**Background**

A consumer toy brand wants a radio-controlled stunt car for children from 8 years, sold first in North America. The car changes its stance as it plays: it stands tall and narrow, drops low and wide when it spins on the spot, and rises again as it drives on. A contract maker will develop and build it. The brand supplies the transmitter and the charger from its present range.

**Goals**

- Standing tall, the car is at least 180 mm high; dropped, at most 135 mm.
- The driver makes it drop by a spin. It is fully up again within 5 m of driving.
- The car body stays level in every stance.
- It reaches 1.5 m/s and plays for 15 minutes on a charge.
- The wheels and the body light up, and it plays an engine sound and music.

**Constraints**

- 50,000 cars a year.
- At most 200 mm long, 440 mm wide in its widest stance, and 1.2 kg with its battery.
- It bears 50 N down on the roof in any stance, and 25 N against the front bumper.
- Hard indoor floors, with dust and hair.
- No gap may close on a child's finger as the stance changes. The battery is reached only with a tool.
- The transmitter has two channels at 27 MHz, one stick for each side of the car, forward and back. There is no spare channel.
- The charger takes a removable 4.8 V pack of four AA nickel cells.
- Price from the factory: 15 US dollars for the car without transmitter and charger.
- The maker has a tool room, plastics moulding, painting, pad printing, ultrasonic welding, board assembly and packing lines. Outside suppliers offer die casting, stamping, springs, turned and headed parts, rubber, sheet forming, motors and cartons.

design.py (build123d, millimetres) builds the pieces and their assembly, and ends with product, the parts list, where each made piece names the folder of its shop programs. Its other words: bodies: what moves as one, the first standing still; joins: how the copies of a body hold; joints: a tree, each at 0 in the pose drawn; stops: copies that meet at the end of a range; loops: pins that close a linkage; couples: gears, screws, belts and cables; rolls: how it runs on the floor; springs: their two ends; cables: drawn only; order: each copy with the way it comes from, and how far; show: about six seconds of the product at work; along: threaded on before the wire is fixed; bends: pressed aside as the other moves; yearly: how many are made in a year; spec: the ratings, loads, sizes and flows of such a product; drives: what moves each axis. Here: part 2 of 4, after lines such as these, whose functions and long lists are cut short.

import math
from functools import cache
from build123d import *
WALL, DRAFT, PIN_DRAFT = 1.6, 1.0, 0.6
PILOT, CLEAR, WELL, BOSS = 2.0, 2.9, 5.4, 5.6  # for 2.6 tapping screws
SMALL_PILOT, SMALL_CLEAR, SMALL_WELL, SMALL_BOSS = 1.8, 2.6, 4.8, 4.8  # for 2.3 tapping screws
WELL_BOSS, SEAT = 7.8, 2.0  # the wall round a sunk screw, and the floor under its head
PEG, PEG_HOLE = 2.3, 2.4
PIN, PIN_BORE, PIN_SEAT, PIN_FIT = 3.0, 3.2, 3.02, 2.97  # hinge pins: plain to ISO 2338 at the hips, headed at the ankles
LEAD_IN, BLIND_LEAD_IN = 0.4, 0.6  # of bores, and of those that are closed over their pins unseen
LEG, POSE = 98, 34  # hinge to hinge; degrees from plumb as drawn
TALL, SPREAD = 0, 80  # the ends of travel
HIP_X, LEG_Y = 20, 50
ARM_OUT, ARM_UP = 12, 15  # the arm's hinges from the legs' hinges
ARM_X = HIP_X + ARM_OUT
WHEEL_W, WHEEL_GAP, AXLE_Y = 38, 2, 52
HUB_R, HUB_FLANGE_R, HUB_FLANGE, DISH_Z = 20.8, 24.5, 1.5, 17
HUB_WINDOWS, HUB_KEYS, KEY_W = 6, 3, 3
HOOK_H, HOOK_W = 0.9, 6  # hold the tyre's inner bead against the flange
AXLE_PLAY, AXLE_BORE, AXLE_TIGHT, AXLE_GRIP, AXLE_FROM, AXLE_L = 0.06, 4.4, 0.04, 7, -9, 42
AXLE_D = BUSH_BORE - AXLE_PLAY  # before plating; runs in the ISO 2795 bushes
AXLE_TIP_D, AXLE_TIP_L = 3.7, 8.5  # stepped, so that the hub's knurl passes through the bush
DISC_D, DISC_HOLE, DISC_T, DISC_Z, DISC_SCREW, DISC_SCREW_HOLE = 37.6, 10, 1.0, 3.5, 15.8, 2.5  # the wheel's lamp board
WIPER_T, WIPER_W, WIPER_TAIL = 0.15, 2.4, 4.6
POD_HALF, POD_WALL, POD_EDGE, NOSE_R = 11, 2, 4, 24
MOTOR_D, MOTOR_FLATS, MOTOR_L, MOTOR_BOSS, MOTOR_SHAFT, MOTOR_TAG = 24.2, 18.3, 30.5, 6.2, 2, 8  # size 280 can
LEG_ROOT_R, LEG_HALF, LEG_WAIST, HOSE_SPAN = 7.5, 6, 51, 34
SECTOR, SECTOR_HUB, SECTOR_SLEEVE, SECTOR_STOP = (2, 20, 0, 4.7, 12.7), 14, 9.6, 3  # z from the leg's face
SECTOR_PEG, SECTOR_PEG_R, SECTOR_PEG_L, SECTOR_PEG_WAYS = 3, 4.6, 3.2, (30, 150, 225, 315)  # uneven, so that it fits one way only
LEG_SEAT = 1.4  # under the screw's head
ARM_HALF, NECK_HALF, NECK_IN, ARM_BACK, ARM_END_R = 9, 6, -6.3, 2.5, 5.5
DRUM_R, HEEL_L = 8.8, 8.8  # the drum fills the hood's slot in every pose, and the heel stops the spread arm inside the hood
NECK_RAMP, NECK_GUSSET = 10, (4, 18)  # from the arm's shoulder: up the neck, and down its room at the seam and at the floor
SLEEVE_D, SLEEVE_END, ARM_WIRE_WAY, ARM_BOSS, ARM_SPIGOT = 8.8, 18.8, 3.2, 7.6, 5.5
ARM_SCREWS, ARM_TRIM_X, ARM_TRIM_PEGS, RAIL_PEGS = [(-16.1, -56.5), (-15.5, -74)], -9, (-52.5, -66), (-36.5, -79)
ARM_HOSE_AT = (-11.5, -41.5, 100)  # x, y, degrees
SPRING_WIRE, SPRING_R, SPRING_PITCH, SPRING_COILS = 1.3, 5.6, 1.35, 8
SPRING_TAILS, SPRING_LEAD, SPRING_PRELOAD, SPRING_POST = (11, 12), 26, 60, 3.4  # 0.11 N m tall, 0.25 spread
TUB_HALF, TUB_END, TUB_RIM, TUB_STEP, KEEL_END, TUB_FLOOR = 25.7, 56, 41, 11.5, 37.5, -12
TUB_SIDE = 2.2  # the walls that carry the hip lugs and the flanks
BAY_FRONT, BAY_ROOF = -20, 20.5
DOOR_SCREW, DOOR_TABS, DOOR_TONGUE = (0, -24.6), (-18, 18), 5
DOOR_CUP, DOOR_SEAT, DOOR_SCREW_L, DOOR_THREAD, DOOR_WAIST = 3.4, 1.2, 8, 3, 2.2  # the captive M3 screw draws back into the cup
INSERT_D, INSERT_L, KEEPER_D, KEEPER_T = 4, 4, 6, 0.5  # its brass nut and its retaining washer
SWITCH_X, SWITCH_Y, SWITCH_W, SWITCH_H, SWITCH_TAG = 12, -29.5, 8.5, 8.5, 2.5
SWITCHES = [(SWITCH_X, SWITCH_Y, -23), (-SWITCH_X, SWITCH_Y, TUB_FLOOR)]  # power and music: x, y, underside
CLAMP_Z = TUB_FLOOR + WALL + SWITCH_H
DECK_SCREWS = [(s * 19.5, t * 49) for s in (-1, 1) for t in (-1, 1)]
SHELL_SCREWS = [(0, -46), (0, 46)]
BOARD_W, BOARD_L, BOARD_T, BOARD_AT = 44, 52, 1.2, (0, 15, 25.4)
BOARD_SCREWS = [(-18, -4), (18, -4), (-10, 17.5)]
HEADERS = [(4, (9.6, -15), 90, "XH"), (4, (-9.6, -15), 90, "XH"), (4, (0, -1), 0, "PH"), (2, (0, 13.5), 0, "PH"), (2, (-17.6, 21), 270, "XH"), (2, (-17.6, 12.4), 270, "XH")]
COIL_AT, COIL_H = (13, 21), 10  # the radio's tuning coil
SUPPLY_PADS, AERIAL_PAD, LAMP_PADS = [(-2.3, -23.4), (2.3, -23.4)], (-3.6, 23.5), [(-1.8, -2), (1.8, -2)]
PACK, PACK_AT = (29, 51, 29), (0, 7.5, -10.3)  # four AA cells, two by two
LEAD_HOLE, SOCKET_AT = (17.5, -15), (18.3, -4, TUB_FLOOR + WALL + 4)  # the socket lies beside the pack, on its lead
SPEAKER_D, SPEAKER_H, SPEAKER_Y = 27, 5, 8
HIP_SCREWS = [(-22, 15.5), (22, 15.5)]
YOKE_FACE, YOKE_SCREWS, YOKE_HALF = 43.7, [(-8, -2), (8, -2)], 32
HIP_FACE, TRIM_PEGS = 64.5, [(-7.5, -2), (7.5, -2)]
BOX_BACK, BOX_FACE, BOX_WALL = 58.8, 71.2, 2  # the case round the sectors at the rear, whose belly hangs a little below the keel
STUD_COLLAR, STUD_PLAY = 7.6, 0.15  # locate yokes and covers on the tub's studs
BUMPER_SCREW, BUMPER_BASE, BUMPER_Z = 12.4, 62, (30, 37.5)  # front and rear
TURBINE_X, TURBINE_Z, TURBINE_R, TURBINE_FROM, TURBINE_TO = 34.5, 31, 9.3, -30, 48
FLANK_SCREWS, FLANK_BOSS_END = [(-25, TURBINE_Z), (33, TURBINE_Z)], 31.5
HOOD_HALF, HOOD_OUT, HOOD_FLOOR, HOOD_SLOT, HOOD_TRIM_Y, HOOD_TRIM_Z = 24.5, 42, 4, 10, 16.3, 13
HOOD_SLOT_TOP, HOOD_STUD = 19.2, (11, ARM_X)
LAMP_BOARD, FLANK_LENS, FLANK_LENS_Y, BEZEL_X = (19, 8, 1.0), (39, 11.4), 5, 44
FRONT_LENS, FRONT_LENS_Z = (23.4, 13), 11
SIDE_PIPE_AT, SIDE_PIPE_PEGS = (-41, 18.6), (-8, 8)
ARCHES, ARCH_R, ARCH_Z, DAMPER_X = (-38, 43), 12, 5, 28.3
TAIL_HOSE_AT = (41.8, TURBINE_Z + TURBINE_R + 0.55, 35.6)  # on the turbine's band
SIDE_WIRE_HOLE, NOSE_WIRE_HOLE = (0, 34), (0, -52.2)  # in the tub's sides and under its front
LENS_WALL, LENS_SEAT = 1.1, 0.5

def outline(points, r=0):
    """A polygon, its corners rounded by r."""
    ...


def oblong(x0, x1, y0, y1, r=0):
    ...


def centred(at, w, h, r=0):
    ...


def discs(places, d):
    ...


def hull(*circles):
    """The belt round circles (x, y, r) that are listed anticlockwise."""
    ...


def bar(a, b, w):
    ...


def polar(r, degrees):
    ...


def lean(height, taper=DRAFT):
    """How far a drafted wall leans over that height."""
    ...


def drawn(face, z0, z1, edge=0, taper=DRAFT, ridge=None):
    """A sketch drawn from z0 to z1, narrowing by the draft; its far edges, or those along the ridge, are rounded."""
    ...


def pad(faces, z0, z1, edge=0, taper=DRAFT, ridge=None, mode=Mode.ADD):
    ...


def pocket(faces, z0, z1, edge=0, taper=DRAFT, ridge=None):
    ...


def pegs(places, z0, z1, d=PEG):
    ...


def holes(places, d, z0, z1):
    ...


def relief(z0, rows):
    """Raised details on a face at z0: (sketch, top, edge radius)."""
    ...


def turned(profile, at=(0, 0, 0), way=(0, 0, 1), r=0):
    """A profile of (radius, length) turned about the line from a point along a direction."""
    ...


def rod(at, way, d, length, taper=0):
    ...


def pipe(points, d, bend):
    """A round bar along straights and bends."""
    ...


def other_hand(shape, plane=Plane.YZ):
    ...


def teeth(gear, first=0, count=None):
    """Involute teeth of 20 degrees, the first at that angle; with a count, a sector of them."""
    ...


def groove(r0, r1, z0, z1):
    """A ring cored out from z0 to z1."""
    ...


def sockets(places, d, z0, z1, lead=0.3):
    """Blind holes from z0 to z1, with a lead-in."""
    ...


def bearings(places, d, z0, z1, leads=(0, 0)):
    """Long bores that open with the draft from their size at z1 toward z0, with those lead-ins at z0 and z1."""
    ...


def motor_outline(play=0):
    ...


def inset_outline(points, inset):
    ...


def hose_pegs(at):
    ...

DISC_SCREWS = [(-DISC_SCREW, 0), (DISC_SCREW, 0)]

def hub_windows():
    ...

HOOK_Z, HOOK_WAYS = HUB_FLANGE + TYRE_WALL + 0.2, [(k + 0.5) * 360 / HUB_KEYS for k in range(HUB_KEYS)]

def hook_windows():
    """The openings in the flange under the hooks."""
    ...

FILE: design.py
def make_hub():
    with BuildPart() as hook:
        with BuildSketch(Plane.XZ):
            add(outline([(HUB_R - 1, HOOK_Z), (HUB_R + HOOK_H, HOOK_Z), (HUB_R + HOOK_H, HOOK_Z + 1), (HUB_R - 1, HOOK_Z + 5)]))
        extrude(amount=HOOK_W / 2, both=True)
    floor, mouth = DISC_Z + DISC_T, HUB_R - lean(WHEEL_W - HUB_FLANGE) - 1.3
    with BuildPart() as part:
        pad(discs([(0, 0)], 2 * HUB_FLANGE_R), 0, HUB_FLANGE)
        pad(discs([(0, 0)], 2 * HUB_R), HUB_FLANGE, WHEEL_W, edge=0.5)
        add([drawn(centred((HUB_R, 0), 2.2, KEY_W), HUB_FLANGE, HUB_FLANGE + 2.5).moved(Rot(0, 0, k * 360 / HUB_KEYS)) for k in range(HUB_KEYS)])
        add([hook.solid().moved(Rot(0, 0, way)) for way in HOOK_WAYS])
        with BuildPart(mode=Mode.SUBTRACT):  # the dish, less its boss, spokes and mock nuts
            pad(discs([(0, 0)], 2 * mouth), WHEEL_W, DISH_Z, edge=2)
            pocket(discs([(0, 0)], 8), DISH_Z, DISH_Z + 5.5, edge=1.2)
            pocket([bar(polar(3, a), polar(mouth, a), 1.6) for a in range(0, 360, 60)], DISH_Z, DISH_Z + 3)
            pocket(discs([polar(9, a) for a in range(30, 390, 60)], 2.8), DISH_Z, DISH_Z + 1.6, edge=0.5)
        with BuildPart(mode=Mode.SUBTRACT):  # the room for the lamps
            pad(discs([(0, 0)], 2 * (HUB_R - WALL)), 0, DISH_Z - WALL)
            pocket(discs([(0, 0)], 8.6), DISH_Z - WALL, 0.6)
            pocket([bar(at, (at[0] * 1.3, 0), SMALL_BOSS) for at in DISC_SCREWS], DISH_Z - WALL, floor)
        add(hub_windows() + hook_windows(), mode=Mode.SUBTRACT)
        tip = AXLE_FROM + AXLE_L - POD_HALF - WHEEL_GAP
        bearings([(0, 0)], AXLE_D + 0.02, 0.6, tip - AXLE_GRIP, (LEAD_IN, 0))
        holes([(0, 0)], AXLE_TIP_D - AXLE_TIGHT, tip - AXLE_GRIP, tip)
        sockets(DISC_SCREWS, SMALL_PILOT, floor, DISH_Z - WALL - 1)
    return part.part


WIPER_R, WIPER_EYE, WIPER_HOLE, WIPER_KNEE, WIPER_RISE, WIPER_TOE, WIPER_PRESS = 0.6, 5, 2.5, 3.6, 42, 1.4, 0.25
WIPER_FREE = 4  # degrees that the knee is bent further than it sits: 0.7 of pressing in all
WIPER_TOP = WHEEL_GAP + DISC_Z + WIPER_PRESS
WIPER_PEAK = WIPER_TOP - WIPER_T + (WIPER_R + WIPER_T / 2) * (1 / math.cos(math.radians(WIPER_RISE)) - 1)
WIPER_CREST = WIPER_KNEE + WIPER_PEAK / math.tan(math.radians(WIPER_RISE))
WIPER_LINE = [(-WIPER_TAIL, -5.5), (-WIPER_TAIL, 0), (WIPER_KNEE, 0), (WIPER_CREST, WIPER_PEAK), (WIPER_CREST + polar(WIPER_TOE, WIPER_RISE)[0], WIPER_PEAK - polar(WIPER_TOE, WIPER_RISE)[1])]


def make_wiper():
    """The contact leaf on a slip ring: its solder tail, its eye, and the leaf with its crest."""
    with BuildPart() as part:
        with BuildSketch(Plane.XZ):
            with BuildLine():
                FilletPolyline(*[(x, z + WIPER_T / 2) for x, z in WIPER_LINE], radius=WIPER_R + WIPER_T / 2)
            trace(line_width=WIPER_T)
        extrude(amount=WIPER_W / 2, both=True)
        pad(centred((0, 0), WIPER_EYE, WIPER_EYE, 1), 0, WIPER_T, taper=0)
        holes([(0, 0)], WIPER_HOLE, 0, WIPER_T)
    return part.part


def make_wheel_board():
    with BuildPart() as part:
        with BuildSketch():
            Circle(DISC_D / 2)
            Circle(DISC_HOLE / 2, mode=Mode.SUBTRACT)
            add(discs(DISC_SCREWS, DISC_SCREW_HOLE), mode=Mode.SUBTRACT)
        extrude(amount=DISC_T)
    return part.part


# ---- Slim leg: (radius, length from the hip)
LEG_SKIN = [(5.4, 3), (5.4, 16.5), (6.2, 17), (6.2, 19), (5.6, 19.5), (5.6, 20.5), (7.5, 23), (8, 25), (8, 39), (6.9, 42), (5, 44), (5, 46.8), (6.2, 47.3),
            (6.2, 54.7), (5, 55.2), (5, 57.5), (6.9, 59.5), (8, 62), (8, 77), (7.3, 80), (6.1, 82), (6.7, 82.6), (6.7, 84.2), (5.7, 84.8), (5.5, LEG - 1)]
LEG_ROOM = [(3.8, 8), (3.8, 21), (6.4, 25), (6.4, 39), (2.2, 43), (2.2, 59), (6.4, 62), (6.4, 77), (4, 82), (4, LEG - 4)]
HOSE_SEATS, HOSE_SEAT_Z = [(0, -LEG_WAIST + s * HOSE_SPAN / 2) for s in (-1, 1)], 8.9
LEG_DOWELS, SECTOR_PEGS = [(0, -13), (0, -88)], [polar(SECTOR_PEG_R, way) for way in SECTOR_PEG_WAYS]
LEG_PADS = [(25.5, 32), (70, 76.5)]


def spindle(profile):
    return turned([(0, profile[0][1]), *profile, (0, profile[-1][1])], way=(0, -1, 0))


def leg_half(sunk):
    with BuildPart() as part:
        add(spindle(LEG_SKIN))
        pocket(oblong(-9, 9, -LEG - 9, 9), 0, -9, taper=0)
        pad(discs([(0, 0)], 2 * LEG_ROOT_R) + discs([(0, -LEG)], 11.6), 0, LEG_HALF, edge=0.8)
        pad([bar((s * 7.6, -a), (s * 7.6, -a - 11), 2.2) for s in (-1, 1) for a in (26.5, 64)], 0, 1.7, edge=0.8)
        relief(5, [(oblong(-2.7, 2.7, -a, -b, 1), 8.4, 0.4) for a, b in LEG_PADS] + [(d, HOSE_SEAT_Z, 0.6) for d in discs(HOSE_SEATS, 7.6)])
        pocket([centred((0, -y), 3, 2.6, 0.6) for y in (LEG_PADS[0][0] + 2.5, LEG_PADS[1][1] - 2.5)], 8.4, 8, taper=0)
        pad(discs([(x + dx, y + dy) for x, y in HOSE_SEATS for dx, dy in (polar(2.5, way) for way in range(45, 360, 90))], 1.1), HOSE_SEAT_Z, HOSE_SEAT_Z + 0.3, taper=0)  # mock bolts
        pad([bar((s * 5.2, -10), (s * 5.2, -15), 2) for s in (-1, 1)], 0, 1.5, edge=0.7)  # ribs of the neck
        with BuildPart(mode=Mode.SUBTRACT):  # the room, less its bosses
            add(spindle(LEG_ROOM))
            pad(discs([(0, 0)], 2 * (LEG_ROOT_R - WALL)), 0, LEG_HALF - WALL if sunk else 1.5)
            pocket([centred((0, -LEG_WAIST), 9, 7.6), centred((0, 0), 4.8, 18), *discs([(0, 0)], 6.6), *discs(LEG_DOWELS, 4.7)], 8, 0)
        bearings([(0, 0), (0, -LEG)], PIN_BORE, 0, LEG_HALF, (0, LEAD_IN))
        holes(HOSE_SEATS, PEG_HOLE, 0, 9)
        if sunk:
            pocket(discs([(0, -LEG_WAIST)], SMALL_WELL), 7, LEG_SEAT)
            holes([(0, -LEG_WAIST)], SMALL_CLEAR, 0, 2)
            pegs(LEG_DOWELS, 0, -2)
        else:
            sockets([(0, -LEG_WAIST)], SMALL_PILOT, 0, 5.1)
            sockets(LEG_DOWELS, PEG_HOLE, 0, 2.4)
            sockets(SECTOR_PEGS, SECTOR_PEG + 0.1, LEG_HALF, LEG_HALF - SECTOR_PEG_L - 0.2, lead=0.15)
    return part.part


def make_leg_face():
    return leg_half(False)


def make_leg_back():
    return leg_half(True)


def make_leg_hose():
    """Along x, standing along y on its two seats."""
    half, high = HOSE_SPAN / 2, 2.6
    rib = [(0, -0.5), (1.6, -0.5), (2.1, -0.2), (2.1, 0.2), (1.6, 0.5), (0, 0.5)]
    with BuildPart() as part:
        add(pipe([(-half, 0, 0), (-half, high, 0), (half, high, 0), (half, 0, 0)], 3.6, 2.3))
        add([turned(rib, (s * x, high, 0), (1, 0, 0)) for s in (-1, 1) for x in (5, 7, 9, 11, 13)])
        for side in (-1, 1):
            pad(oblong(-3.2, 3.2, -0.3, high + 2.5), 0, side * 2.25, edge=1)
        add([rod((s * half, 0, 0), (0, -1, 0), PEG, 2.2) for s in (-1, 1)])
    return part.part


def sector(side, count):
    """For the leg on that side, hanging plumb. Then the marked tooth of the one lies between the two marked teeth of the other"""
    step, (low, high), root = 360 / SECTOR[1], SECTOR[3:], SECTOR[0] * (SECTOR[1] / 2 - 1.25)
    ways = [180 - SPREAD / 2 + 4 + (k - (count - 1) / 2) * step for k in range(count)]
    hand = lambda points: [(side * x, y) for x, y in points]
    heel = [tuple(Vector(x, y).rotate(Axis.Z, -SPREAD))[:2] for x, y in ((0, 0), (SECTOR_STOP, -5), (SECTOR_STOP, 0.3 - root), (-4, 0.5 - root))]
    hollow = [polar(4, ways[0] + 40)] + [polar(root - 2.3, ways[0] + 5 + k * (183 - ways[0]) / 4) for k in range(5)] + [polar(4, 188)]
    with BuildPart() as part:
        extrude(teeth(SECTOR, ways[0] if side > 0 else 180 - ways[-1], count).moved(Pos(0, 0, low)), amount=high - low, dir=(0, 0, 1))
        pad(outline(hand(heel)), low, high, taper=0.5)  # meets the cover's stop when the legs are spread
        add(turned([(0, low), (root + 5, low), (root + 5, high - 1.4), (root + 2.6, high), (0, high)]), mode=Mode.INTERSECT)  # lead-in of the teeth
        pocket(outline(hand(hollow)), high, low + 2.4)
        for end in (0, high):
            pad(discs([(0, 0)], SECTOR_HUB), low, end)
        groove(3, SECTOR_HUB / 2 - 1.8, high, 2.2)
        holes([(0, 0)], 7, SECTOR_SLEEVE, high)
        bearings([(0, 0)], PIN_BORE, SECTOR_SLEEVE, 0, (LEAD_IN, 0))
        holes(hand([polar(root + 1, way) for way in ways if abs(way - 180) < 0.8 * step]), 1.2, high - 0.4, high)  # timing marks
        pegs(SECTOR_PEGS, 0, -SECTOR_PEG_L, SECTOR_PEG)
    return part.part


def make_sector_left():
    return sector(-1, 6)


def make_sector_right():
    return sector(1, 5)


# ---- Arm, the thick middle leg: its inner edge from the hip down
ARM_BELLY = [(NECK_IN, -30), (-12, -33), (-17.5, -37), (-17.5, -43), (-16, -45), (-16, -50), (-20, -52), (-20, -61), (-17, -63.5), (-17, -69), (-19, -71), (-19, -77), (-12, -82)]
ARM_SKIN = [(ARM_BACK, -30), *ARM_BELLY, (ARM_BACK, -84)]
ARM_NECKS = [[(NECK_IN, 0), (NECK_IN, -40), (ARM_BACK, -40), (ARM_BACK, 0)], [(-12, -76), (-11, -88), (-4, -LEG - 2), (ARM_BACK, -LEG), (ARM_BACK, -76)]]
SPRING_FROM = -SLEEVE_END + 0.4 + SPRING_WIRE / 2
SPRING_TIP = polar(SPRING_R, 180 + SPRING_LEAD)
SPRING_POST_AT = [c + a + b for c, a, b in zip(SPRING_TIP, polar(SPRING_TAILS[0] - 1.5, SPRING_LEAD - 90), polar((SPRING_POST + SPRING_WIRE) / 2, 180 + SPRING_LEAD))]


def hip_eye():
    """The arm's top: the eye, the heel whose flat lies plumb when the arm is spread, and the drum."""
    root = Vector(polar(-NECK_IN, 180 - SPREAD))
    tip = root + polar(HEEL_L, 90 - SPREAD)
    with BuildSketch() as sketch:
        with BuildLine():
            ThreePointArc((NECK_IN, 0), polar(-NECK_IN, 180 - SPREAD / 2), root)
            heel = Polyline(root, tip, (tip.X, math.sqrt(DRUM_R**2 - tip.X**2)))
            ThreePointArc(heel @ 1, (DRUM_R, 0), polar(DRUM_R, -110))
            Line(polar(DRUM_R, -110), (NECK_IN, 0))
        make_face()
    return sketch.face() if sketch.face().normal_at().Z > 0 else -sketch.face()


def arm_half(sunk):
    eyes, shoulder, floor = [(0, 0), (0, -LEG)], ARM_BELLY[0][1], ARM_HALF - WALL
    with BuildPart() as ramp:  # blends the neck into the shoulder
        with BuildSketch(Plane.YZ.offset((NECK_IN + ARM_BACK) / 2)):
            add(outline([(shoulder + NECK_RAMP, NECK_HALF - 0.7), (shoulder - 0.5, NECK_HALF - 0.7), (shoulder - 0.5, ARM_HALF - 0.8)]))
        extrude(amount=(ARM_BACK - NECK_IN) / 2 - 0.6, both=True)
    with BuildPart() as gusset:  # carries the neck's inner wall on to the arm's face
        pad(oblong(NECK_IN, NECK_IN + WALL, shoulder - NECK_GUSSET[1], shoulder), floor, 0, taper=PIN_DRAFT)
        with BuildSketch(Plane.YZ):
            add(outline([(shoulder - NECK_GUSSET[0], 0), (shoulder - NECK_GUSSET[1], 0), (shoulder - NECK_GUSSET[1], floor - 0.5)]))
        extrude(amount=NECK_IN, mode=Mode.SUBTRACT)
    with BuildPart() as part:
        pad(outline(ARM_SKIN), 0, ARM_HALF, edge=1.2)
        pad([outline([(x - 0.02 * (x == ARM_BACK), y) for x, y in neck]) for neck in ARM_NECKS], 0, NECK_HALF - 0.1, edge=1)
        add(ramp.part)
        pad(hip_eye(), 0, NECK_HALF, taper=PIN_DRAFT)
        pad(discs(eyes[1:], 2 * ARM_END_R - 0.1), 0, NECK_HALF, edge=0.6)
        pad(discs([(0, 0)], SLEEVE_D), NECK_HALF, SLEEVE_END, edge=0.6, taper=PIN_DRAFT)
        knobs = [(centred(ARM_SCREWS[0], 3.4, 6), ARM_HALF + 0.7, 0.4), (discs(ARM_SCREWS[1:], 3.6)[0], ARM_HALF + 0.9, 0.5)]
        relief(ARM_HALF - 0.5, [(oblong(-1.8, 0.4, -80, -35), ARM_HALF + 0.6, 0.4)] + ([] if sunk else knobs))
        with BuildPart(mode=Mode.SUBTRACT):  # the room, and the lead's way round the pins, less the bosses
            pad(discs([(0, 0)], 2 * (DRUM_R - WALL)), 0, ARM_WIRE_WAY)
            pocket(oblong(-DRUM_R, -1, -DRUM_R, DRUM_R), ARM_WIRE_WAY, 0)
            pad(inset_outline(ARM_SKIN, WALL + 0.1), 0, ARM_HALF - WALL)
            pad([oblong(NECK_IN + 2.7, ARM_BACK - WALL, -40, -2), inset_outline(ARM_NECKS[1], WALL)], 0, ARM_WIRE_WAY)
            pad([oblong(-0.9, 10, 1.4, 10), outline([(-1, 13 - LEG), (-1, -LEG), (6, -LEG - 6), (7, 13 - LEG)])], 0, ARM_WIRE_WAY)
            pocket(discs(eyes, ARM_BOSS), ARM_WIRE_WAY, 0)
            add(gusset.part, mode=Mode.SUBTRACT)
            pocket([bar((x, y), (x - 4, y), WELL_BOSS - 0.4 if sunk else SMALL_BOSS + 0.2) for x, y in ARM_SCREWS], ARM_HALF, 0)
        if sunk:
            pocket(discs(ARM_SCREWS, SMALL_WELL), ARM_HALF, SEAT)
            holes(ARM_SCREWS, SMALL_CLEAR, 0, SEAT)
            pad(discs([SPRING_POST_AT], SPRING_POST), 5, ARM_HALF, taper=PIN_DRAFT)
            pad(discs(eyes, ARM_SPIGOT), 0, -1.2, taper=0)  # keep the two halves of each bore in line
        else:
            sockets(ARM_SCREWS, SMALL_PILOT, 0, ARM_HALF - WALL)
            sockets(eyes, ARM_SPIGOT + 0.1, 0, 1.3, lead=0.15)
        for eye, end in zip(eyes, (SLEEVE_END, NECK_HALF)):
            bearings([eye], PIN_BORE, -1.2, end, (0, LEAD_IN))
        holes([(ARM_TRIM_X, y) for y in ARM_TRIM_PEGS] + hose_pegs(ARM_HOSE_AT), PEG_HOLE, 5, ARM_HALF + 1)
        add([rod((ARM_BACK + 1, y, 0), (-1, 0, 0), PEG_HOLE, 3) for y in RAIL_PEGS], mode=Mode.SUBTRACT)
    return part.part


def make_arm_face():
    return arm_half(False)


def make_arm_back():
    return other_hand(arm_half(True), Plane.XY)


def make_arm_damper():
    """The mock spring strut on the arm's faces, along y."""
    with BuildPart() as part:
        pad(bar((0, -53), (0, -76), 5.8), 0, 2.2, edge=1)
        relief(0, [(bar((-3.2, y - 1.2), (3.6, y + 1.2), 2.7), 3.7, 1.1) for y in (-58, -62, -66, -70)]
               + [(discs([(0, -52.8)], 7.2)[0], 3.2, 1), (oblong(-4, 4, -76, -73, 1), 3.9, 0.9), (bar((0, -75), (0, -89), 3.8), 3.2, 1.6), (discs([(0, -89.5)], 4.8)[0], 3.6, 0.9)]
               + [(centred((0, y), 4.4, 1.2), 3.5, 0.4) for y in (-78, -80.5, -83, -85.5)])
        pegs([(0, y) for y in ARM_TRIM_PEGS], 0, -2)
    return part.part


def make_arm_rail():
    """The mock rams on the arm's back, along y."""
    with BuildPart() as part:
        pad([oblong(-5, 5, y - 2, y + 2, 1) for y in RAIL_PEGS] + [oblong(-1.1, 1.1, -79, -18)], 0, 1, taper=0)
        relief(0, [(bar((s * 4.4, a), (s * 4.4, a - 19), 2.8), 1.6, 0.9) for s in (-1, 1) for a in (-37.5, -60)]
               + [(oblong(-6.2, 6.2, -60, -56.5), 1.5, 0.6), (outline([(-3.2, -17), (3.2, -17), (5, -27), (4, -32), (-4, -32), (-5, -27)]), 3.2, 1.2), (oblong(-5.4, 5.4, -35, -31), 2.4, 0.7)]
               + [(d, 1.5, 0.4) for d in discs([(0, y) for y in (-42, -47, -52, -64, -69, -74)], 3)])
        pegs([(0, y) for y in RAIL_PEGS], 0, -1.8)
    return part.part


def tub_side(z):
    return TUB_HALF - lean(TUB_RIM - z)


SPRING_LEAN = math.degrees(math.asin((ARM_X - SPRING_R - SPRING_WIRE / 2 - tub_side(ARM_UP + SPRING_TAILS[1])) / SPRING_TAILS[1]))
SPRING_WOUND = 360 * SPRING_COILS + POSE + SPRING_LEAD - SPRING_LEAN


def spring_line():
    """The wire's centre line about the arm's hip, as drawn: the tail on the tub, the coils, the tail on the arm."""
    turns = SPRING_WOUND / 360
    coil = Edge.make_helix(SPRING_PITCH, SPRING_PITCH * turns, SPRING_R).moved(Pos(0, 0, SPRING_FROM) * Rot(0, 0, 180 + SPRING_LEAN))
    level = lambda way: Vector(way.X, way.Y).normalized()
    return [Edge.make_line(coil @ 0 - level(coil % 0) * SPRING_TAILS[1], coil @ 0), coil, Edge.make_line(coil @ 1, coil @ 1 + level(coil % 1) * SPRING_TAILS[0])]


def make_arm_spring():
    line = Wire(spring_line())
    with BuildPart() as part:
        with BuildSketch(Plane(line @ 0, z_dir=line % 0)):
            Circle(SPRING_WIRE / 2)
        sweep(path=line, is_frenet=False)
    return part.part


# ---- Chassis
FRONT, REAR = Plane.XZ.location, Rot(0, 0, 180) * Plane.XZ.location  # z out of the car's ends
LEFT, RIGHT = Plane.YZ.location, Rot(0, 0, 180) * Plane.YZ.location  # z out of its sides
BAY_HALF, BAY_REAR, DOOR_HALF, DOOR_SLIDE = 22.3, KEEL_END - 2.2, 23.1, 2.2
LUG_FROM, LUG_TO, ARM_PIN_L = SLEEVE_END + 0.25, SLEEVE_END + 3.2, 45  # the arms' hip lugs
ARM_STOPS = [(4, -9, -3), (6.5, 20.4, 24.4)]  # for the tall arm's neck and the spread arm's heel: half width, from z, to z
BOARD_POSTS = [(BOARD_AT[0] + x, BOARD_AT[1] + y) for x, y in BOARD_SCREWS]
BUMPER_SCREWS = [(-BUMPER_SCREW, 0), (BUMPER_SCREW, 0)]
SIDE_PIPE_HOLES = [(SIDE_PIPE_AT[0] + y, SIDE_PIPE_AT[1]) for y in SIDE_PIPE_PEGS]


def tub_studs():
    """The bosses that stand out of the tub's walls: (a point in the wall, the way out, length from it, across, pilot)."""
    studs = []
    for end, height in zip((-1, 1), BUMPER_Z):
        wall, keel = TUB_END - 1.4, KEEL_END - 1.2
        studs += [((x, end * wall, z), (0, end, 0), (HIP_FACE - WALL if end < 0 else BOX_FACE - BOX_WALL) - wall, SMALL_BOSS, SMALL_PILOT) for x, z in HIP_SCREWS]
        studs += [((x, end * wall, height), (0, end, 0), BUMPER_BASE - wall, BOSS, PILOT) for x, _ in BUMPER_SCREWS]
        studs += [((x, end * keel, z), (0, end, 0), YOKE_FACE - WALL - keel, SMALL_BOSS, SMALL_PILOT) for x, z in YOKE_SCREWS]
    wall = TUB_HALF - 1.2
    return studs + [((side * wall, y, z), (side, 0, 0), FLANK_BOSS_END - wall, BOSS, PILOT) for side in (-1, 1) for y, z in FLANK_SCREWS]


def tub_ports():
    """The openings through the tub's walls, each with the way that it leads out."""
    ports = [(rod((side * (TUB_HALF - 3.6), y, z), (side, 0, 0), PEG_HOLE, 40), (side, 0, 0)) for side in (-1, 1) for y, z in SIDE_PIPE_HOLES]
    for side, place in ((1, LEFT), (-1, RIGHT)):
        ports.append((drawn(centred(SIDE_WIRE_HOLE, 14.5, 7, 1.5), TUB_HALF - 2.5, 60, taper=0).moved(place), (side, 0, 0)))
        ports += [(rod((side * ARM_X, end * (LUG_FROM - 1), ARM_UP), (0, end, 0), PIN_SEAT, 80), (0, end, 0)) for end in (-1, 1)]
    return ports + [(drawn(centred((x, TUB_FLOOR + WALL + 0.9), 6, 1.8), BAY_REAR - 1, 95, taper=0).moved(REAR), (0, 1, 0)) for x in DOOR_TABS]


def door_outline(play, ahead=0):
    front, rear, half, tongue = BAY_FRONT - 0.8 - play - ahead, BAY_REAR + play, DOOR_HALF + play, DOOR_TONGUE + play
    return outline([(half, rear), (-half, rear), (-half, front), (-tongue, front), (-tongue, DOOR_SCREW[1] - tongue - ahead), (tongue, DOOR_SCREW[1] - tongue - ahead), (tongue, front), (half, front)], 1)

def make_tub():
    ends = lambda inset: [oblong(-40, 40, s * (KEEL_END - lean(TUB_STEP - TUB_FLOOR) - inset), s * 80) for s in (-1, 1)]
    with BuildPart() as lug:
        with BuildSketch(Plane.XZ):
            foot = HOOD_FLOOR + WALL + 0.2
            add([hull((ARM_X, ARM_UP, 4.4), (TUB_HALF - 0.4, ARM_UP + 7.4, 0.6), (TUB_HALF - 1, foot + 0.6, 0.6), (ARM_X + 3.6, foot + 0.8, 0.6)),
                 outline([(TUB_HALF - 1, ARM_UP), (TUB_HALF + 0.7, ARM_UP), (TUB_HALF + 0.2, TUB_RIM), (TUB_HALF - 1, TUB_RIM)])])
        extrude(amount=30, both=True)
        add(drawn(oblong(LUG_FROM - 0.1, LUG_TO + 0.1, 0, TUB_RIM + 1), TUB_HALF - 2, 40, taper=PIN_DRAFT).moved(LEFT), mode=Mode.INTERSECT)
    with BuildPart() as part:
        pad(oblong(-TUB_HALF, TUB_HALF, -TUB_END, TUB_END, 2.2), TUB_RIM, TUB_FLOOR, edge=1)
        pocket(ends(0), TUB_FLOOR, TUB_STEP)
        for x, y, z in SWITCHES[:1]:
            pad(centred((x, y), SWITCH_W + 3.8, SWITCH_W + 3.8, 1.8), TUB_FLOOR, z, edge=1)
        add([shape.moved(Rot(0, 0, turn)) for shape in (lug.solid(), lug.solid().mirror(Plane.XZ)) for turn in (0, 180)])
        add([rod(at, way, d, length) if length < 3 else turned([(0, 0), (d / 2 + lean(length), 0), (d / 2, length), (0, length)], at, way) for at, way, length, d, _ in tub_studs()])
        add([drawn(oblong(-half, half, low, high), TUB_HALF - 1.5, ARM_X + NECK_IN).moved(place) for half, low, high in ARM_STOPS for place in (LEFT, RIGHT)])
        with BuildPart(mode=Mode.SUBTRACT):  # the room, less the battery bay and the bosses
            pad(oblong(TUB_SIDE - TUB_HALF, TUB_HALF - TUB_SIDE, WALL - TUB_END, TUB_END - WALL, 1.8), TUB_RIM, TUB_FLOOR + WALL)
            pocket(ends(WALL), TUB_FLOOR + WALL, TUB_STEP + WALL)
            pocket(oblong(-30, 30, BAY_FRONT - WALL, KEEL_END + 0.4), TUB_FLOOR, BAY_ROOF + WALL)
            pocket([bar((x, y), (x * 1.3, y), BOSS + 0.6) for x, y in DECK_SCREWS], TUB_STEP, TUB_RIM, taper=0.6)
            pocket(discs(SHELL_SCREWS, WELL_BOSS + 0.6), TUB_STEP, TUB_RIM)
            pocket(discs(BOARD_POSTS, SMALL_BOSS), BAY_ROOF, BOARD_AT[2])
            pocket(oblong(-30, 30, -KEEL_END, BAY_FRONT), TUB_FLOOR, TUB_FLOOR + 2 * WALL)
            pocket(bar((0, SWITCH_Y), (0, BAY_FRONT), BOSS + 0.4), TUB_FLOOR, CLAMP_Z)
            pocket(discs([DOOR_SCREW], 2 * INSERT_D), TUB_FLOOR, TUB_FLOOR + 2 * WALL + INSERT_L + 1)
        for x, y, z in SWITCHES:
            mouth = SWITCH_W + 0.1 + 2 * lean(TUB_FLOOR + WALL - z, PIN_DRAFT)
            pocket(centred((x, y), mouth, mouth), TUB_FLOOR + 2 * WALL, z + WALL, taper=PIN_DRAFT)
            holes([(x, y)], 6.4, z, z + WALL)
        with BuildPart(mode=Mode.SUBTRACT):  # the battery bay, less the ribs that locate the pack
            pad(oblong(-BAY_HALF, BAY_HALF, BAY_FRONT, BAY_REAR, 1.5), TUB_FLOOR, BAY_ROOF)
            pocket([oblong(s * (PACK[0] / 2 + 0.3), s * 25, y - 0.9, y + 0.9) for s in (-1, 1) for y in (0, 24)], BAY_ROOF, 4)
            pocket([oblong(-6, 6, y, y + s * 5) for s, y in ((-1, PACK_AT[1] - PACK[1] / 2 - 0.3), (1, PACK_AT[1] + PACK[1] / 2 + 0.3))], BAY_ROOF, 12)
            pocket([centred((x, PACK_AT[1]), 1.4, 44) for x in (-7, 7)], BAY_ROOF, PACK_AT[2] + PACK[2] + 0.2)
            pad(door_outline(0.2, DOOR_SLIDE), TUB_FLOOR, TUB_FLOOR + WALL, taper=0)
        pocket(centred(LEAD_HOLE, 3.6, 2, 0.8), BAY_ROOF, BAY_ROOF + WALL, taper=0)
        pocket(centred(NOSE_WIRE_HOLE, 6, 2.4, 1), TUB_STEP, TUB_STEP + WALL, taper=0)
        sockets(DECK_SCREWS, PILOT, TUB_RIM, TUB_RIM - 8)
        pocket(discs(DECK_SCREWS, 3.8), TUB_STEP, TUB_RIM - 8 - WALL)
        pocket(discs(SHELL_SCREWS, SMALL_WELL + 1), TUB_STEP, TUB_RIM - SEAT)
        holes(SHELL_SCREWS, SMALL_CLEAR, TUB_RIM - 3, TUB_RIM)
        sockets(BOARD_POSTS, SMALL_PILOT, BOARD_AT[2], BAY_ROOF - 0.1)
        sockets([DOOR_SCREW], INSERT_D - 0.06, TUB_FLOOR + WALL, TUB_FLOOR + WALL + INSERT_L)  # the insert is pressed in hot
        holes([DOOR_SCREW], 3.2, TUB_FLOOR + WALL, TUB_FLOOR + WALL + INSERT_L + 1)
        sockets([(0, SWITCH_Y)], SMALL_PILOT, CLAMP_Z, CLAMP_Z - 6.8)
        add([rod(Vector(at) + Vector(way) * length, -Vector(way), pilot + lean(length, PIN_DRAFT), length + 1.3, PIN_DRAFT) for at, way, length, _, pilot in tub_studs()] + [port for port, _ in tub_ports()], mode=Mode.SUBTRACT)
    return part.part


def make_battery_door():
    """z up from the tub's underside."""
    with BuildPart() as part:
        pad(door_outline(0), 0, WALL, taper=0)
        pad([oblong(x - 2.8, x + 2.8, BAY_REAR - 5, BAY_REAR + 1.7) for x in DOOR_TABS], WALL, WALL + 1.6, edge=0.4, taper=0)
        pocket([centred((0, y), 16, 1.2) for y in (-14, -11, -8)], 0, 0.4, taper=0)
        pad(discs([DOOR_SCREW], 2 * DOOR_TONGUE - 0.6), 0, -DOOR_CUP, edge=0.6)
        pocket(discs([DOOR_SCREW], KEEPER_D + 0.6), WALL, DOOR_SEAT + 0.8 - DOOR_CUP)
        sockets([DOOR_SCREW], KEEPER_D - 0.13, DOOR_SEAT + 0.8 - DOOR_CUP, DOOR_SEAT - DOOR_CUP, lead=0.2)
        holes([DOOR_SCREW], 3.2, -DOOR_CUP, 0)
    return part.part


def make_switch_clamp():
    """Takes the finger's push on both switches, between their tags; z up from its boss."""
    with BuildPart() as part:
        pad([centred((0, 0), 2 * SWITCH_X + 7, 3.2, 0.8), *discs([(0, 0)], WELL_BOSS)], 0, 5)
        pad(centred((SWITCH_X, 0), 4, 3.2), 0, SWITCHES[0][2] - TUB_FLOOR)
        pocket(discs([(0, 0)], SMALL_WELL), 5, SEAT)
        holes([(0, 0)], SMALL_CLEAR, 0, SEAT)
    return part.part


DAMPERS_AT = [(s * DAMPER_X, y) for s in (-1, 1) for y in ARCHES]
SPEAKER_WIRES, TUNING_HOLE, AERIAL_HOLE = [(BOARD_AT[0] + x, BOARD_AT[1] + y) for x, y in (HEADERS[3][1], COIL_AT, AERIAL_PAD)]
AERIAL_POSTS, AERIAL_EYES = [(-16, 38), (-16, -36), (16, -36)], [(19, 30), (19, 38)]  # it runs round these and is laced through those


def make_deck():
    """z up from the tub's rim."""
    ears = [oblong(s * 20, s * (DAMPER_X + 4), y - 5, y + 5, 2) for s in (-1, 1) for y in ARCHES]
    with BuildPart() as part:
        with BuildSketch():
            add([oblong(-TUB_HALF, TUB_HALF, -TUB_END, TUB_END, 2.2), *ears])
        extrude(amount=WALL)
        pad([oblong(s * (TUB_HALF - TUB_SIDE - 0.15), s * (TUB_HALF - TUB_SIDE - 1.35), -40, 40) for s in (-1, 1)] + [oblong(-14, 14, s * (TUB_END - WALL - 0.15), s * (TUB_END - WALL - 1.35)) for s in (-1, 1)], 0, -1.6, taper=0)
        pad([oblong(s * 23, s * 24.6, y - ARCH_R, y + ARCH_R) for s in (-1, 1) for y in ARCHES], WALL, WALL + 14, edge=0.4)  # wheel wells
        pad(oblong(-22, 22, -TUB_END + 0.2, -TUB_END + 1.8), WALL, WALL + 9, edge=0.4)  # behind the air intakes
        pad(discs([(0, SPEAKER_Y)], SPEAKER_D + 3.2), WALL, WALL + SPEAKER_H)  # the speaker's seat
        pocket(discs([(0, SPEAKER_Y)], SPEAKER_D + 0.1), WALL + SPEAKER_H, WALL + SPEAKER_H - 2, taper=0)
        pocket(discs([(0, SPEAKER_Y)], SPEAKER_D - 2), WALL + SPEAKER_H, WALL)
        pocket(centred((0, SPEAKER_Y + SPEAKER_D / 2), 7, 6), WALL + SPEAKER_H, WALL)
        pad(discs(AERIAL_POSTS, 4.4), WALL, WALL + 4, edge=0.5)
        holes(AERIAL_POSTS, 2, 0, WALL + 4)
        pocket(centred(SPEAKER_WIRES, 11, 7, 1.5), WALL, 0, taper=0)
        holes([TUNING_HOLE], 5, 0, WALL)
        holes([AERIAL_HOLE] + AERIAL_EYES, 2, 0, WALL)
        holes(DECK_SCREWS, CLEAR, 0, WALL)
        holes(SHELL_SCREWS, SMALL_BOSS + 0.3, 0, WALL)
        holes(DAMPERS_AT, PEG_HOLE, 0, WALL)
    return part.part


def make_damper():
    """The mock strut in a wheel arch, standing along y, its back flat."""
    skin = [(0, 0), (4, 0), (4, 1.4), (3, 1.8), (3, 2.6), (4.1, 3), (4.1, 4.2), (3, 4.6), (3, 5.4), (4.1, 5.8), (4.1, 7), (2.8, 7.6), (2.8, 9.5), (3.8, 10), (3.8, 13), (2.4, 14.2), (2.2, 15.8), (0, 16)]
    with BuildPart() as part:
        add(turned(skin, way=(0, 1, 0)))
        pocket(oblong(-6, 6, -1, 17), 0, -6, taper=0)
        relief(0, [(bar((-3.4, 11.5), (3.4, 11.5), 2.6), 2.4, 0.9), (discs([(0, 11.5)], 3)[0], 4.4, 0.6)])
        add(rod((0, 0.5, 0), (0, -1, 0), PEG, 2.1))
    return part.part


HIP_PIN_FROM, HIP_PIN_L, REAR_PIN_L, HIP_RIM = 39.4, 24, 30, 58
HIPS, YOKE_TOP = [(-HIP_X, 0), (HIP_X, 0)], ARM_UP - PIN / 2 - 0.3


def make_yoke():
    """The blue bearer of two slim legs: y up from the hips, z out of the car's end."""
    edge = [(25, -8), (YOKE_HALF, -2), (YOKE_HALF, YOKE_TOP), (TUB_HALF, YOKE_TOP), (TUB_HALF, TUB_STEP - 0.3)]
    plate, back = edge + [(-x, y) for x, y in edge[::-1]], KEEL_END + 0.2
    inner, outer, under, over = YOKE_HALF - 1.9, YOKE_HALF - 0.1, YOKE_TOP - 1.8, YOKE_TOP - 0.1
    with BuildPart() as cheek:
        pad(outline([(inner, 4.6), (outer, 4.6), (outer, over), (TUB_HALF + 0.1, over), (TUB_HALF + 0.1, under), (inner, under)]), YOKE_FACE - 0.5, TUB_END + 1)
        with BuildSketch(Plane.YZ):
            add(outline([(4, YOKE_FACE), (11, TUB_END + 1.5), (4, TUB_END + 1.5)]))
        extrude(amount=40, mode=Mode.SUBTRACT)
    with BuildPart() as part:
        pad(outline(plate), back, YOKE_FACE)
        with BuildPart(mode=Mode.SUBTRACT):
            pad(inset_outline(plate, WALL), back, YOKE_FACE - WALL)
            pocket(discs(HIPS, 6.6) + [bar((x, y), (x, y - 2), STUD_COLLAR) for x, y in YOKE_SCREWS], YOKE_FACE - WALL, back + 0.4)
        add([cheek.solid(), cheek.solid().mirror(Plane.YZ)])
        sockets(HIPS, PIN_SEAT, YOKE_FACE, HIP_PIN_FROM - 0.1, LEAD_IN)
        bearings(YOKE_SCREWS, SMALL_BOSS + STUD_PLAY, back + 0.4, YOKE_FACE - WALL, (LEAD_IN, 0))
        holes(YOKE_SCREWS, SMALL_CLEAR, back, YOKE_FACE)
    return part.part


def hip_outline(inset):
    x, y = HIP_SCREWS[1]
    return hull((-HIP_X, 0, 10 - inset), (HIP_X, 0, 10 - inset), (x, y, 4.6 - inset), (-x, y, 4.6 - inset))


def make_hip_cover():
    with BuildPart() as part:
        pad(hip_outline(0), HIP_RIM, HIP_FACE, edge=1.2)
        pocket(hip_outline(WALL), HIP_RIM, HIP_FACE - WALL)
        pad(discs(HIP_SCREWS, STUD_COLLAR), HIP_FACE - WALL, HIP_RIM + 0.4)
        pad(discs(HIPS, 6.6), HIP_FACE - WALL, LEG_Y + LEG_HALF + 0.25)
        pad(discs(HIP_SCREWS, 6.6), HIP_FACE, HIP_FACE + 1, taper=0)  # rims round the screws
        holes(HIP_SCREWS, SMALL_WELL, HIP_FACE, HIP_FACE + 1)
        bearings(HIPS, PIN_SEAT, LEG_Y + LEG_HALF + 0.25, HIP_PIN_FROM + HIP_PIN_L + 0.1, (BLIND_LEAD_IN, 0))
        bearings(HIP_SCREWS, SMALL_BOSS + STUD_PLAY, HIP_RIM + 0.4, HIP_FACE - WALL, (0.3, 0))
        pocket(centred((0, FRONT_LENS_Z), FRONT_LENS[0] + 0.1, FRONT_LENS[1] + 0.1, 3), HIP_FACE, HIP_FACE - LENS_SEAT, taper=0)
        pocket(centred((0, FRONT_LENS_Z - 2), 8, 3.4, 1.5), HIP_FACE, HIP_RIM, taper=0)
        holes(HIP_SCREWS, SMALL_CLEAR, HIP_RIM, HIP_FACE)
        holes(TRIM_PEGS, PEG_HOLE, HIP_RIM, HIP_FACE)
    return part.part


def box_outline(inset):
    side = [(HIP_X, -18.8, 6 - inset), (HIP_X, 0, 11 - inset), (HIP_SCREWS[1][0], 18.8, 6 - inset)]
    return hull(*side, *[(-x, y, r) for x, y, r in side[::-1]])


def make_sector_plate():
    """Shuts the sectors' case toward the rear legs; its collars stand on the tub's wall."""
    with BuildPart() as part:
        pad(box_outline(BOX_WALL / 2 + 0.1), BOX_BACK, BOX_BACK + WALL, taper=0)
        pad(discs(HIP_SCREWS, STUD_COLLAR + 0.4), BOX_BACK, TUB_END - lean(TUB_RIM - HIP_SCREWS[0][1] - STUD_COLLAR / 2))
        bearings(HIP_SCREWS, SMALL_BOSS + 2 * lean(BOX_FACE - BOX_BACK - WALL) + 0.05, TUB_END - 1, BOX_BACK + WALL, (1, 0))
        for at in HIPS:
            bearings([at], SECTOR_HUB + 0.6, BOX_BACK + WALL, BOX_BACK, (LEAD_IN, 0))
    return part.part


def make_sector_cover():
    """The rear hip cover: it encloses the sectors, takes the ends of the hip pins, and stops the spread legs."""
    floor, sleeve = BOX_FACE - BOX_WALL, LEG_Y + LEG_HALF + SECTOR_SLEEVE + 0.25
    with BuildPart() as part:
        pad(box_outline(0), BOX_BACK, BOX_FACE, edge=1.8)
        with BuildPart(mode=Mode.SUBTRACT):
            pad(box_outline(BOX_WALL), BOX_BACK, floor)
            pocket([oblong(s * (HIP_X + SECTOR_STOP), s * 28, -22, -13) for s in (-1, 1)], floor, BOX_BACK, taper=0.5)
            pad(box_outline(BOX_WALL / 2), BOX_BACK, BOX_BACK + WALL, taper=0)  # rebate for the plate
        pad(discs(HIPS, 6.6), floor, sleeve)
        sockets(HIPS, PIN_SEAT, sleeve, HIP_PIN_FROM + REAR_PIN_L + 0.1, BLIND_LEAD_IN)
        holes(HIP_SCREWS, SMALL_CLEAR, floor, BOX_FACE)
        holes(TRIM_PEGS, PEG_HOLE, floor, BOX_FACE)
    return part.part


def make_hip_trim():
    hips, y = HIPS, TRIM_PEGS[0][1]
    rings = [(0, -13), (3.2, -13)] + [(r, x + dx) for x in (-10.6, -8.2, -5.8) for r, dx in ((3.2, -1), (4.2, -0.5), (4.2, 0.5), (3.2, 1))] + [(3.2, -3.6), (4.4, -3)]
    with BuildPart() as part:
        add(turned(rings + [(r, -x) for r, x in rings[::-1]], (0, y, 0), (1, 0, 0)))
        pocket(oblong(-15, 15, -9, 9), 0, -6, taper=0)
        pad([centred(at, 15.4, 15.4, 4) for at in hips], 0, 2.2, edge=0.6)
        relief(0, [(d, 3, 0.6) for d in discs([(x + s * 6.4, t * 6.4) for x, _ in hips for s in (-1, 1) for t in (-1, 1)], 3.8)] + [(d, 3.7, 0.8) for d in discs(hips, 13)] + [(discs([(0, y)], 3.6)[0], 4.7, 0.4)])
        with BuildPart(mode=Mode.SUBTRACT):
            pad(discs(hips, 8.6), 3.7, 3.1, taper=0)
            pocket([bar((x - 2, -2 * s), (x + 2, 2 * s), 1.2) for x, _ in hips for s in (-1, 1)], 3.7, 3.1, taper=0)
        holes([(x + s * 6.4, t * 6.4) for x, _ in hips for s in (-1, 1) for t in (-1, 1)], 1.5, 3, 2.4)
        pegs(TRIM_PEGS, 0, -2.2)
    return part.part


def lens(size, high, corner, edge):
    """A clear cap whose stepped ribs hold a lamp board on its floor."""
    half = LAMP_BOARD[0] / 2
    with BuildPart() as part:
        pad(centred((0, 0), *size, corner), 0, high, edge=edge)
        with BuildPart(mode=Mode.SUBTRACT):
            pad(centred((0, 0), size[0] - 2 * LENS_WALL, size[1] - 2 * LENS_WALL, 1), 0, high - LENS_WALL, edge=0.7)
            pocket([centred((s * (half + 0.45), 0), 2.3, 3.1) for s in (-1, 1)], high, LAMP_BOARD[2] + 0.05)
            pocket([centred((s * (half + 0.8), 0), 1.2, 2.8) for s in (-1, 1)], LAMP_BOARD[2] + 1, 0, taper=0)
    return part.part


def make_front_lens():
    with BuildPart() as part:
        add(lens(FRONT_LENS, 8.8, 3, 1.2))
        pad([centred((x, 0), 6.6, 10.2, 2.4) for x in (-7, 0, 7)], 8.4, 10, edge=1.1)  # a lobe before each lamp
    return part.part


def make_flank_lens():
    return lens(FLANK_LENS, 3.6, 2, 1.2)


def make_lamp_board():
    with BuildPart() as part:
        pad(centred((0, 0), *LAMP_BOARD[:2]), 0, LAMP_BOARD[2], taper=0)
    return part.part


BUMPER_FACE, HORN_Z, HORN_TIP_Z, WINCH_PEGS = 15, 11.5, 8.6, [(-7, 2), (7, 2)]
HORN_D, HORN_PATHS = 5, [[(14.5, a, HORN_Z), (30, b, HORN_Z), (39, c, HORN_TIP_Z)] for a, b, c in ((-2.8, -2.2, 3.2), (3.2, 1.6, 4.6))]


def make_bumper():
    """About the line of its two screws, z out of the car's end."""
    with BuildPart() as horn:
        add([pipe(path, HORN_D, 10) for path in HORN_PATHS])
        add(turned([(0, -2.5), (2.2, -2.4), (3.3, -1), (3.3, 1), (2.2, 2.4), (0, 2.5)], (39.2, 3.9, HORN_TIP_Z), r=0.8))
    with BuildPart() as part:
        pad(oblong(-16.8, 16.8, -6.6, 8.8, 2), HORN_Z, BUMPER_FACE, edge=1)
        pad(oblong(-16.8, 16.8, -6.6, 8.8, 2), HORN_Z, -5.4, taper=PIN_DRAFT)
        with BuildPart():
            pad([oblong(s * 8.9, s * 16.4, -6, 8.2) for s in (-1, 1)], BUMPER_FACE - 1, BUMPER_FACE + 4, edge=0.6)
            with BuildSketch(Plane.YZ):
                add(outline([(3.4, BUMPER_FACE + 4.2), (9, BUMPER_FACE - 0.4), (9, BUMPER_FACE + 4.2)]))
            extrude(amount=20, both=True, mode=Mode.SUBTRACT)
        add([horn.part, horn.part.mirror(Plane.YZ)])
        with BuildPart(mode=Mode.SUBTRACT):
            pad(oblong(WALL - 16.8, 16.8 - WALL, WALL - 6.6, 8.8 - WALL, 1), -5.4, BUMPER_FACE - WALL, taper=PIN_DRAFT)
            pocket([bar((x, 0), (x * 1.3, 0), WELL_BOSS + 0.4) for x, _ in BUMPER_SCREWS], BUMPER_FACE, 0)
        pocket(discs(BUMPER_SCREWS, WELL + 0.2), BUMPER_FACE + 4, SEAT)
        holes(BUMPER_SCREWS, CLEAR, 0, SEAT)
        holes(WINCH_PEGS, PEG_HOLE, BUMPER_FACE - WALL - 1, BUMPER_FACE)
    return part.part


WINCH_L, WINCH_STUD = 13.5, (0, 8.4, 8)


def make_winch():
    with BuildPart() as part:
        pad(oblong(-8.7, 8.7, -5.2, 9), 0, 4, edge=0.6)
        pad([oblong(-8.5, 8.5, a, a + 2.3) for a in (-5.1, 6.6)], 1, WINCH_L, edge=6, ridge=Axis.Y)
        pad(oblong(-5.2, 5.2, -4, 7.8), 1, WINCH_L - 1, edge=4.6, ridge=Axis.Y)
        pad([oblong(-5.7, 5.7, y - 0.8, y + 0.8) for y in (-0.7, 1.9, 4.5)], 1, WINCH_L - 0.4, edge=5.1, ridge=Axis.Y)
        pocket(oblong(-3.8, 3.8, -3.2, 7), 0, WINCH_L - 2.6, edge=3.2, ridge=Axis.Y)
        add(rod(WINCH_STUD, (0, 1, 0), 2.4, 1.2))
        pegs(WINCH_PEGS, 0, -2.2)
    return part.part


# ---- Flank: x rearward, y up from the hips, z outward from the car's middle
FLANK_BASE, INTAKE_PEG, NOZZLE_SPIGOT = TUB_HALF + 0.1, 6.6, 7.9
HOOD_TRIM_PEGS, HOOD_HOSE = (-4, 4), (0, 21.8, 0)


def flank_ports():
    """The holes in the turbine's ends and top, each with the way that it leads out."""
    ports = [((TURBINE_FROM + 3, TURBINE_Z + s * INTAKE_PEG, TURBINE_X), (-1, 0, 0), PEG_HOLE) for s in (-1, 1)]
    ports += [((TURBINE_TO - 2.5, TURBINE_Z, TURBINE_X), (1, 0, 0), NOZZLE_SPIGOT + 0.1), (Vector(TAIL_HOSE_AT) - Vector(0, 3, 0), (0, 1, 0), PEG_HOLE)]
    return [(rod(at, way, d, 50), way) for at, way, d in ports]


def barrel(x0, x1, r):
    return drawn(oblong(x0, x1, TURBINE_Z - r - 0.15, TURBINE_Z + r + 0.15), FLANK_BASE, TURBINE_X + r, r - 0.4, ridge=Axis.X)


def flank_notches():
    """The slot in the hood, which stays clear of the spread arm, and the room for the ribs of the hip lugs."""
    slot = drawn(oblong(-HOOD_SLOT, HOOD_SLOT, 0, HOOD_SLOT_TOP + lean(HOOD_OUT - FLANK_BASE), 2), FLANK_BASE, HOOD_OUT + 1)
    return [slot] + [drawn(oblong(s * (LUG_FROM - 0.2), s * (LUG_TO + 0.2), TURBINE_Z, TUB_RIM + 1), FLANK_BASE, FLANK_BASE + 0.7, taper=0) for s in (-1, 1)]


def make_flank_left():
    with BuildPart() as panel:
        pad(oblong(-17, 27, TURBINE_Z - 6.6, TURBINE_Z + 10), FLANK_BASE, BEZEL_X)
        with BuildSketch(Plane.YZ):
            add(outline([(TURBINE_Z + 6.2, BEZEL_X + 0.1), (TURBINE_Z + 9.5, TURBINE_X), (TURBINE_Z + 9.7, FLANK_BASE), (60, FLANK_BASE), (60, BEZEL_X + 0.1)]))
        extrude(amount=40, both=True, mode=Mode.SUBTRACT)
        for x in (-11, 1.5, 14):
            with BuildSketch(Plane.YZ.offset(x)):
                add(outline([(TURBINE_Z + 6, BEZEL_X - 1.4), (TURBINE_Z + 7.4, BEZEL_X - 1.4), (TURBINE_Z + 9.7, TURBINE_X + 1.2), (TURBINE_Z + 9.9, FLANK_BASE), (TURBINE_Z + 8, FLANK_BASE)]))
            extrude(amount=8)
    with BuildPart() as part:
        add([barrel(TURBINE_FROM, TURBINE_TO, TURBINE_R)] + [barrel(a, b, TURBINE_R + 0.5) for a, b in ((TURBINE_FROM + 0.6, TURBINE_FROM + 3), (38, 46))] + [panel.part])
        pad(oblong(-HOOD_HALF, HOOD_HALF, HOOD_FLOOR, TURBINE_Z - 4, 3), FLANK_BASE, HOOD_OUT, edge=1.8)
        add(turned([(0, 0), (1.9, 0), (1.8, 1.3), (1.2, 1.8), (0, 2)], (1 - HOOD_HALF, *HOOD_STUD), (-1, 0, 0)))  # a mock pin head
        with BuildPart(mode=Mode.SUBTRACT):  # the room, less its bosses
            add(barrel(TURBINE_FROM + WALL, TURBINE_TO - WALL, TURBINE_R - WALL))
            pad(oblong(WALL - HOOD_HALF, HOOD_HALF - WALL, HOOD_FLOOR + WALL, TURBINE_Z - 3, 1), FLANK_BASE, HOOD_OUT - WALL)
            pocket(discs(FLANK_SCREWS, WELL_BOSS + 0.4), BEZEL_X, FLANK_BOSS_END)
        add(flank_notches(), mode=Mode.SUBTRACT)
        pocket(discs(FLANK_SCREWS, WELL + 0.2), BEZEL_X + 1, FLANK_BOSS_END + SEAT)
        holes(FLANK_SCREWS, CLEAR, FLANK_BOSS_END, BEZEL_X)
        pocket(centred((FLANK_LENS_Y, TURBINE_Z), FLANK_LENS[0] + 0.1, FLANK_LENS[1] + 0.1, 2), BEZEL_X, BEZEL_X - LENS_SEAT, taper=0)
        pocket(centred((FLANK_LENS_Y, TURBINE_Z - 2), 8, 3.4, 1.5), BEZEL_X, TURBINE_X, taper=0)
        holes([(s * HOOD_TRIM_Y, HOOD_TRIM_Z + y) for s in (-1, 1) for y in HOOD_TRIM_PEGS] + hose_pegs(HOOD_HOSE), PEG_HOLE, HOOD_OUT - WALL - 1, HOOD_OUT)
        add([port for port, _ in flank_ports()], mode=Mode.SUBTRACT)
    return part.part


def make_flank_right():
    return other_hand(make_flank_left())


def make_hood_trim():
    with BuildPart() as part:
        pad(outline([(-5.5, -8), (1, -8), (6, -3), (6, 3), (1, 8), (-5.5, 8)], 1), 0, 1.1, taper=0)
        relief(0, [(bar((-5, -7), (-5, 7), 2.6), 3, 1.1), (bar((-0.5, -6), (4.4, -1.6), 3), 3.2, 1.2), (bar((-0.5, 6), (4.4, 1.6), 3), 3.1, 1.2), (discs([(0.4, 0)], 4.6)[0], 2.8, 0.8)])
        pegs([(0, y) for y in HOOD_TRIM_PEGS], 0, -2)
    return part.part


def make_side_pipe():
    """A pipe along x with a valve at its front."""
    with BuildPart() as part:
        pad(bar((-6, 0), (13.6, 0), 4.6), 0, 4.4, edge=2)
        relief(0, [(oblong(-15, -5, -3.6, 3.6, 2.4), 7, 2), (centred((-10, 0), 3, 8.4), 7.8, 1.1), (centred((-3, 0), 2, 7), 5.4, 0.7), (discs([(-14.5, 0)], 4.4)[0], 5.6, 1.2)])
        pocket(oblong(-13.4, -9.6, -2, 2, 1), 0, 5.2)
        pegs([(x, 0) for x in SIDE_PIPE_PEGS], 0, -2)
    return part.part


ELBOW = [(0, 5.7, 5.7), (5, 5.5, 5.6), (10, 4.3, 5.45), (14, 1.7, 5.1), (16.6, -1.8, 3.9), (18, -5.4, 1.9)]  # z, tip, half width
INTAKE_R = TURBINE_X - FLANK_BASE


def elbow(inset):
    with BuildPart() as body:
        for z, tip, half in ELBOW[:-1] if inset else ELBOW:
            wall, tip, half = -INTAKE_R + inset + lean(z), tip - inset, half - inset
            with BuildSketch(Plane.XY.offset(z - inset * z / 20)):
                with BuildLine():
                    Polyline((tip - half, half), (wall, half), (wall, -half), (tip - half, -half))
                    ThreePointArc((tip - half, -half), (tip, 0), (tip - half, half))
                make_face()
        loft()
    return body.part


def make_intake():
    """About the turbine's axis, z forward; the elbow turns toward the tub."""
    with BuildPart() as part:
        add(turned([(0, 0), (INTAKE_R - 0.05, 0), (INTAKE_R - 0.1, 1.8), (7.9, 2.3), (7.6, 3.6), (6.8, 4.2), (0, 4.2)]))
        add(elbow(0))
        add(elbow(1.4), mode=Mode.SUBTRACT)
        pegs([(0, s * INTAKE_PEG) for s in (-1, 1)], 0, -2.2)
    return part.part


NOZZLE_FLANGE = 13


def make_nozzle():
    with BuildPart() as part:
        add(turned([(0, -2), (NOZZLE_SPIGOT / 2, -2), (NOZZLE_SPIGOT / 2, 0), (5.6, 0), (6, 8), (9.3, 11), (9.4, NOZZLE_FLANGE), (7, NOZZLE_FLANGE), (6.4, 18), (5.1, 18), (4.6, 9), (3.8, 1.6), (2.4, 1.2), (2.3, -0.4), (0, -0.4)]))
        pad([bar(polar(6.6, a), polar(8, a), 2.4) for a in range(0, 360, 60)], NOZZLE_FLANGE, NOZZLE_FLANGE + 3, edge=0.6)
    return part.part


# ---- Bought electric parts and the receiver's board
def make_pack():
    r = PACK[0] / 4
    with BuildPart() as part:
        with BuildSketch(Plane.XZ):
            with Locations((0, PACK[2] / 2)):
                RectangleRounded(PACK[0], PACK[2], r)
        extrude(amount=PACK[1] / 2, both=True)
    return part.part


def make_socket():
    with BuildPart() as part:
        pad(centred((0, 0), 5.6, 8), 0, -11, taper=0)
        pocket([centred((0, 0), 3.6, 6.2), centred((-1.8, 0), 1.2, 1.6)], -11, -5, taper=0)
    return part.part


def make_plug():
    with BuildPart() as part:
        pad([centred((0, 0), 3.64, 6.16), centred((-1.8, 0), 1.1, 1.5)], -5, -15, taper=0)
    return part.part


TIE_W, TIE_Z = 2.5, POD_HALF + 8


def make_tie(across):
    """A cable tie drawn tight round wires that lie side by side, its tail cut off."""
    with BuildPart() as part:
        pad([centred((0, 0), across + 2, 3.5, 1.5), centred((0, 3), 4.4, 3.6)], 0, TIE_W, taper=0)
        pocket(centred((0, 0), across, 1.5, 0.7), 0, TIE_W, taper=0)
    return part.part


def make_motor_tie():
    """A cable tie round the motor, which holds the two wires on its flat"""
    flat = MOTOR_FLATS / 2
    with BuildPart() as part:
        pad([motor_outline(1), centred((0, flat), 5, 4.8, 1.5), centred((0, -flat - 2), 4.4, 3.6)], 0, TIE_W, taper=0)
        pocket([motor_outline(), centred((0, flat), 3, 2.8, 0.6)], 0, TIE_W, taper=0)
    return part.part


def make_switch():
    with BuildPart() as part:
        pad(centred((0, 0), SWITCH_W, SWITCH_W), 0, SWITCH_H, taper=0)
        pad(discs([(0, 0)], 6), 0, -5.5, edge=0.8, taper=0)
        pad([centred((0, s * SWITCH_TAG), 0.8, 0.6) for s in (-1, 1)], SWITCH_H, SWITCH_H + 3, taper=0)
    return part.part
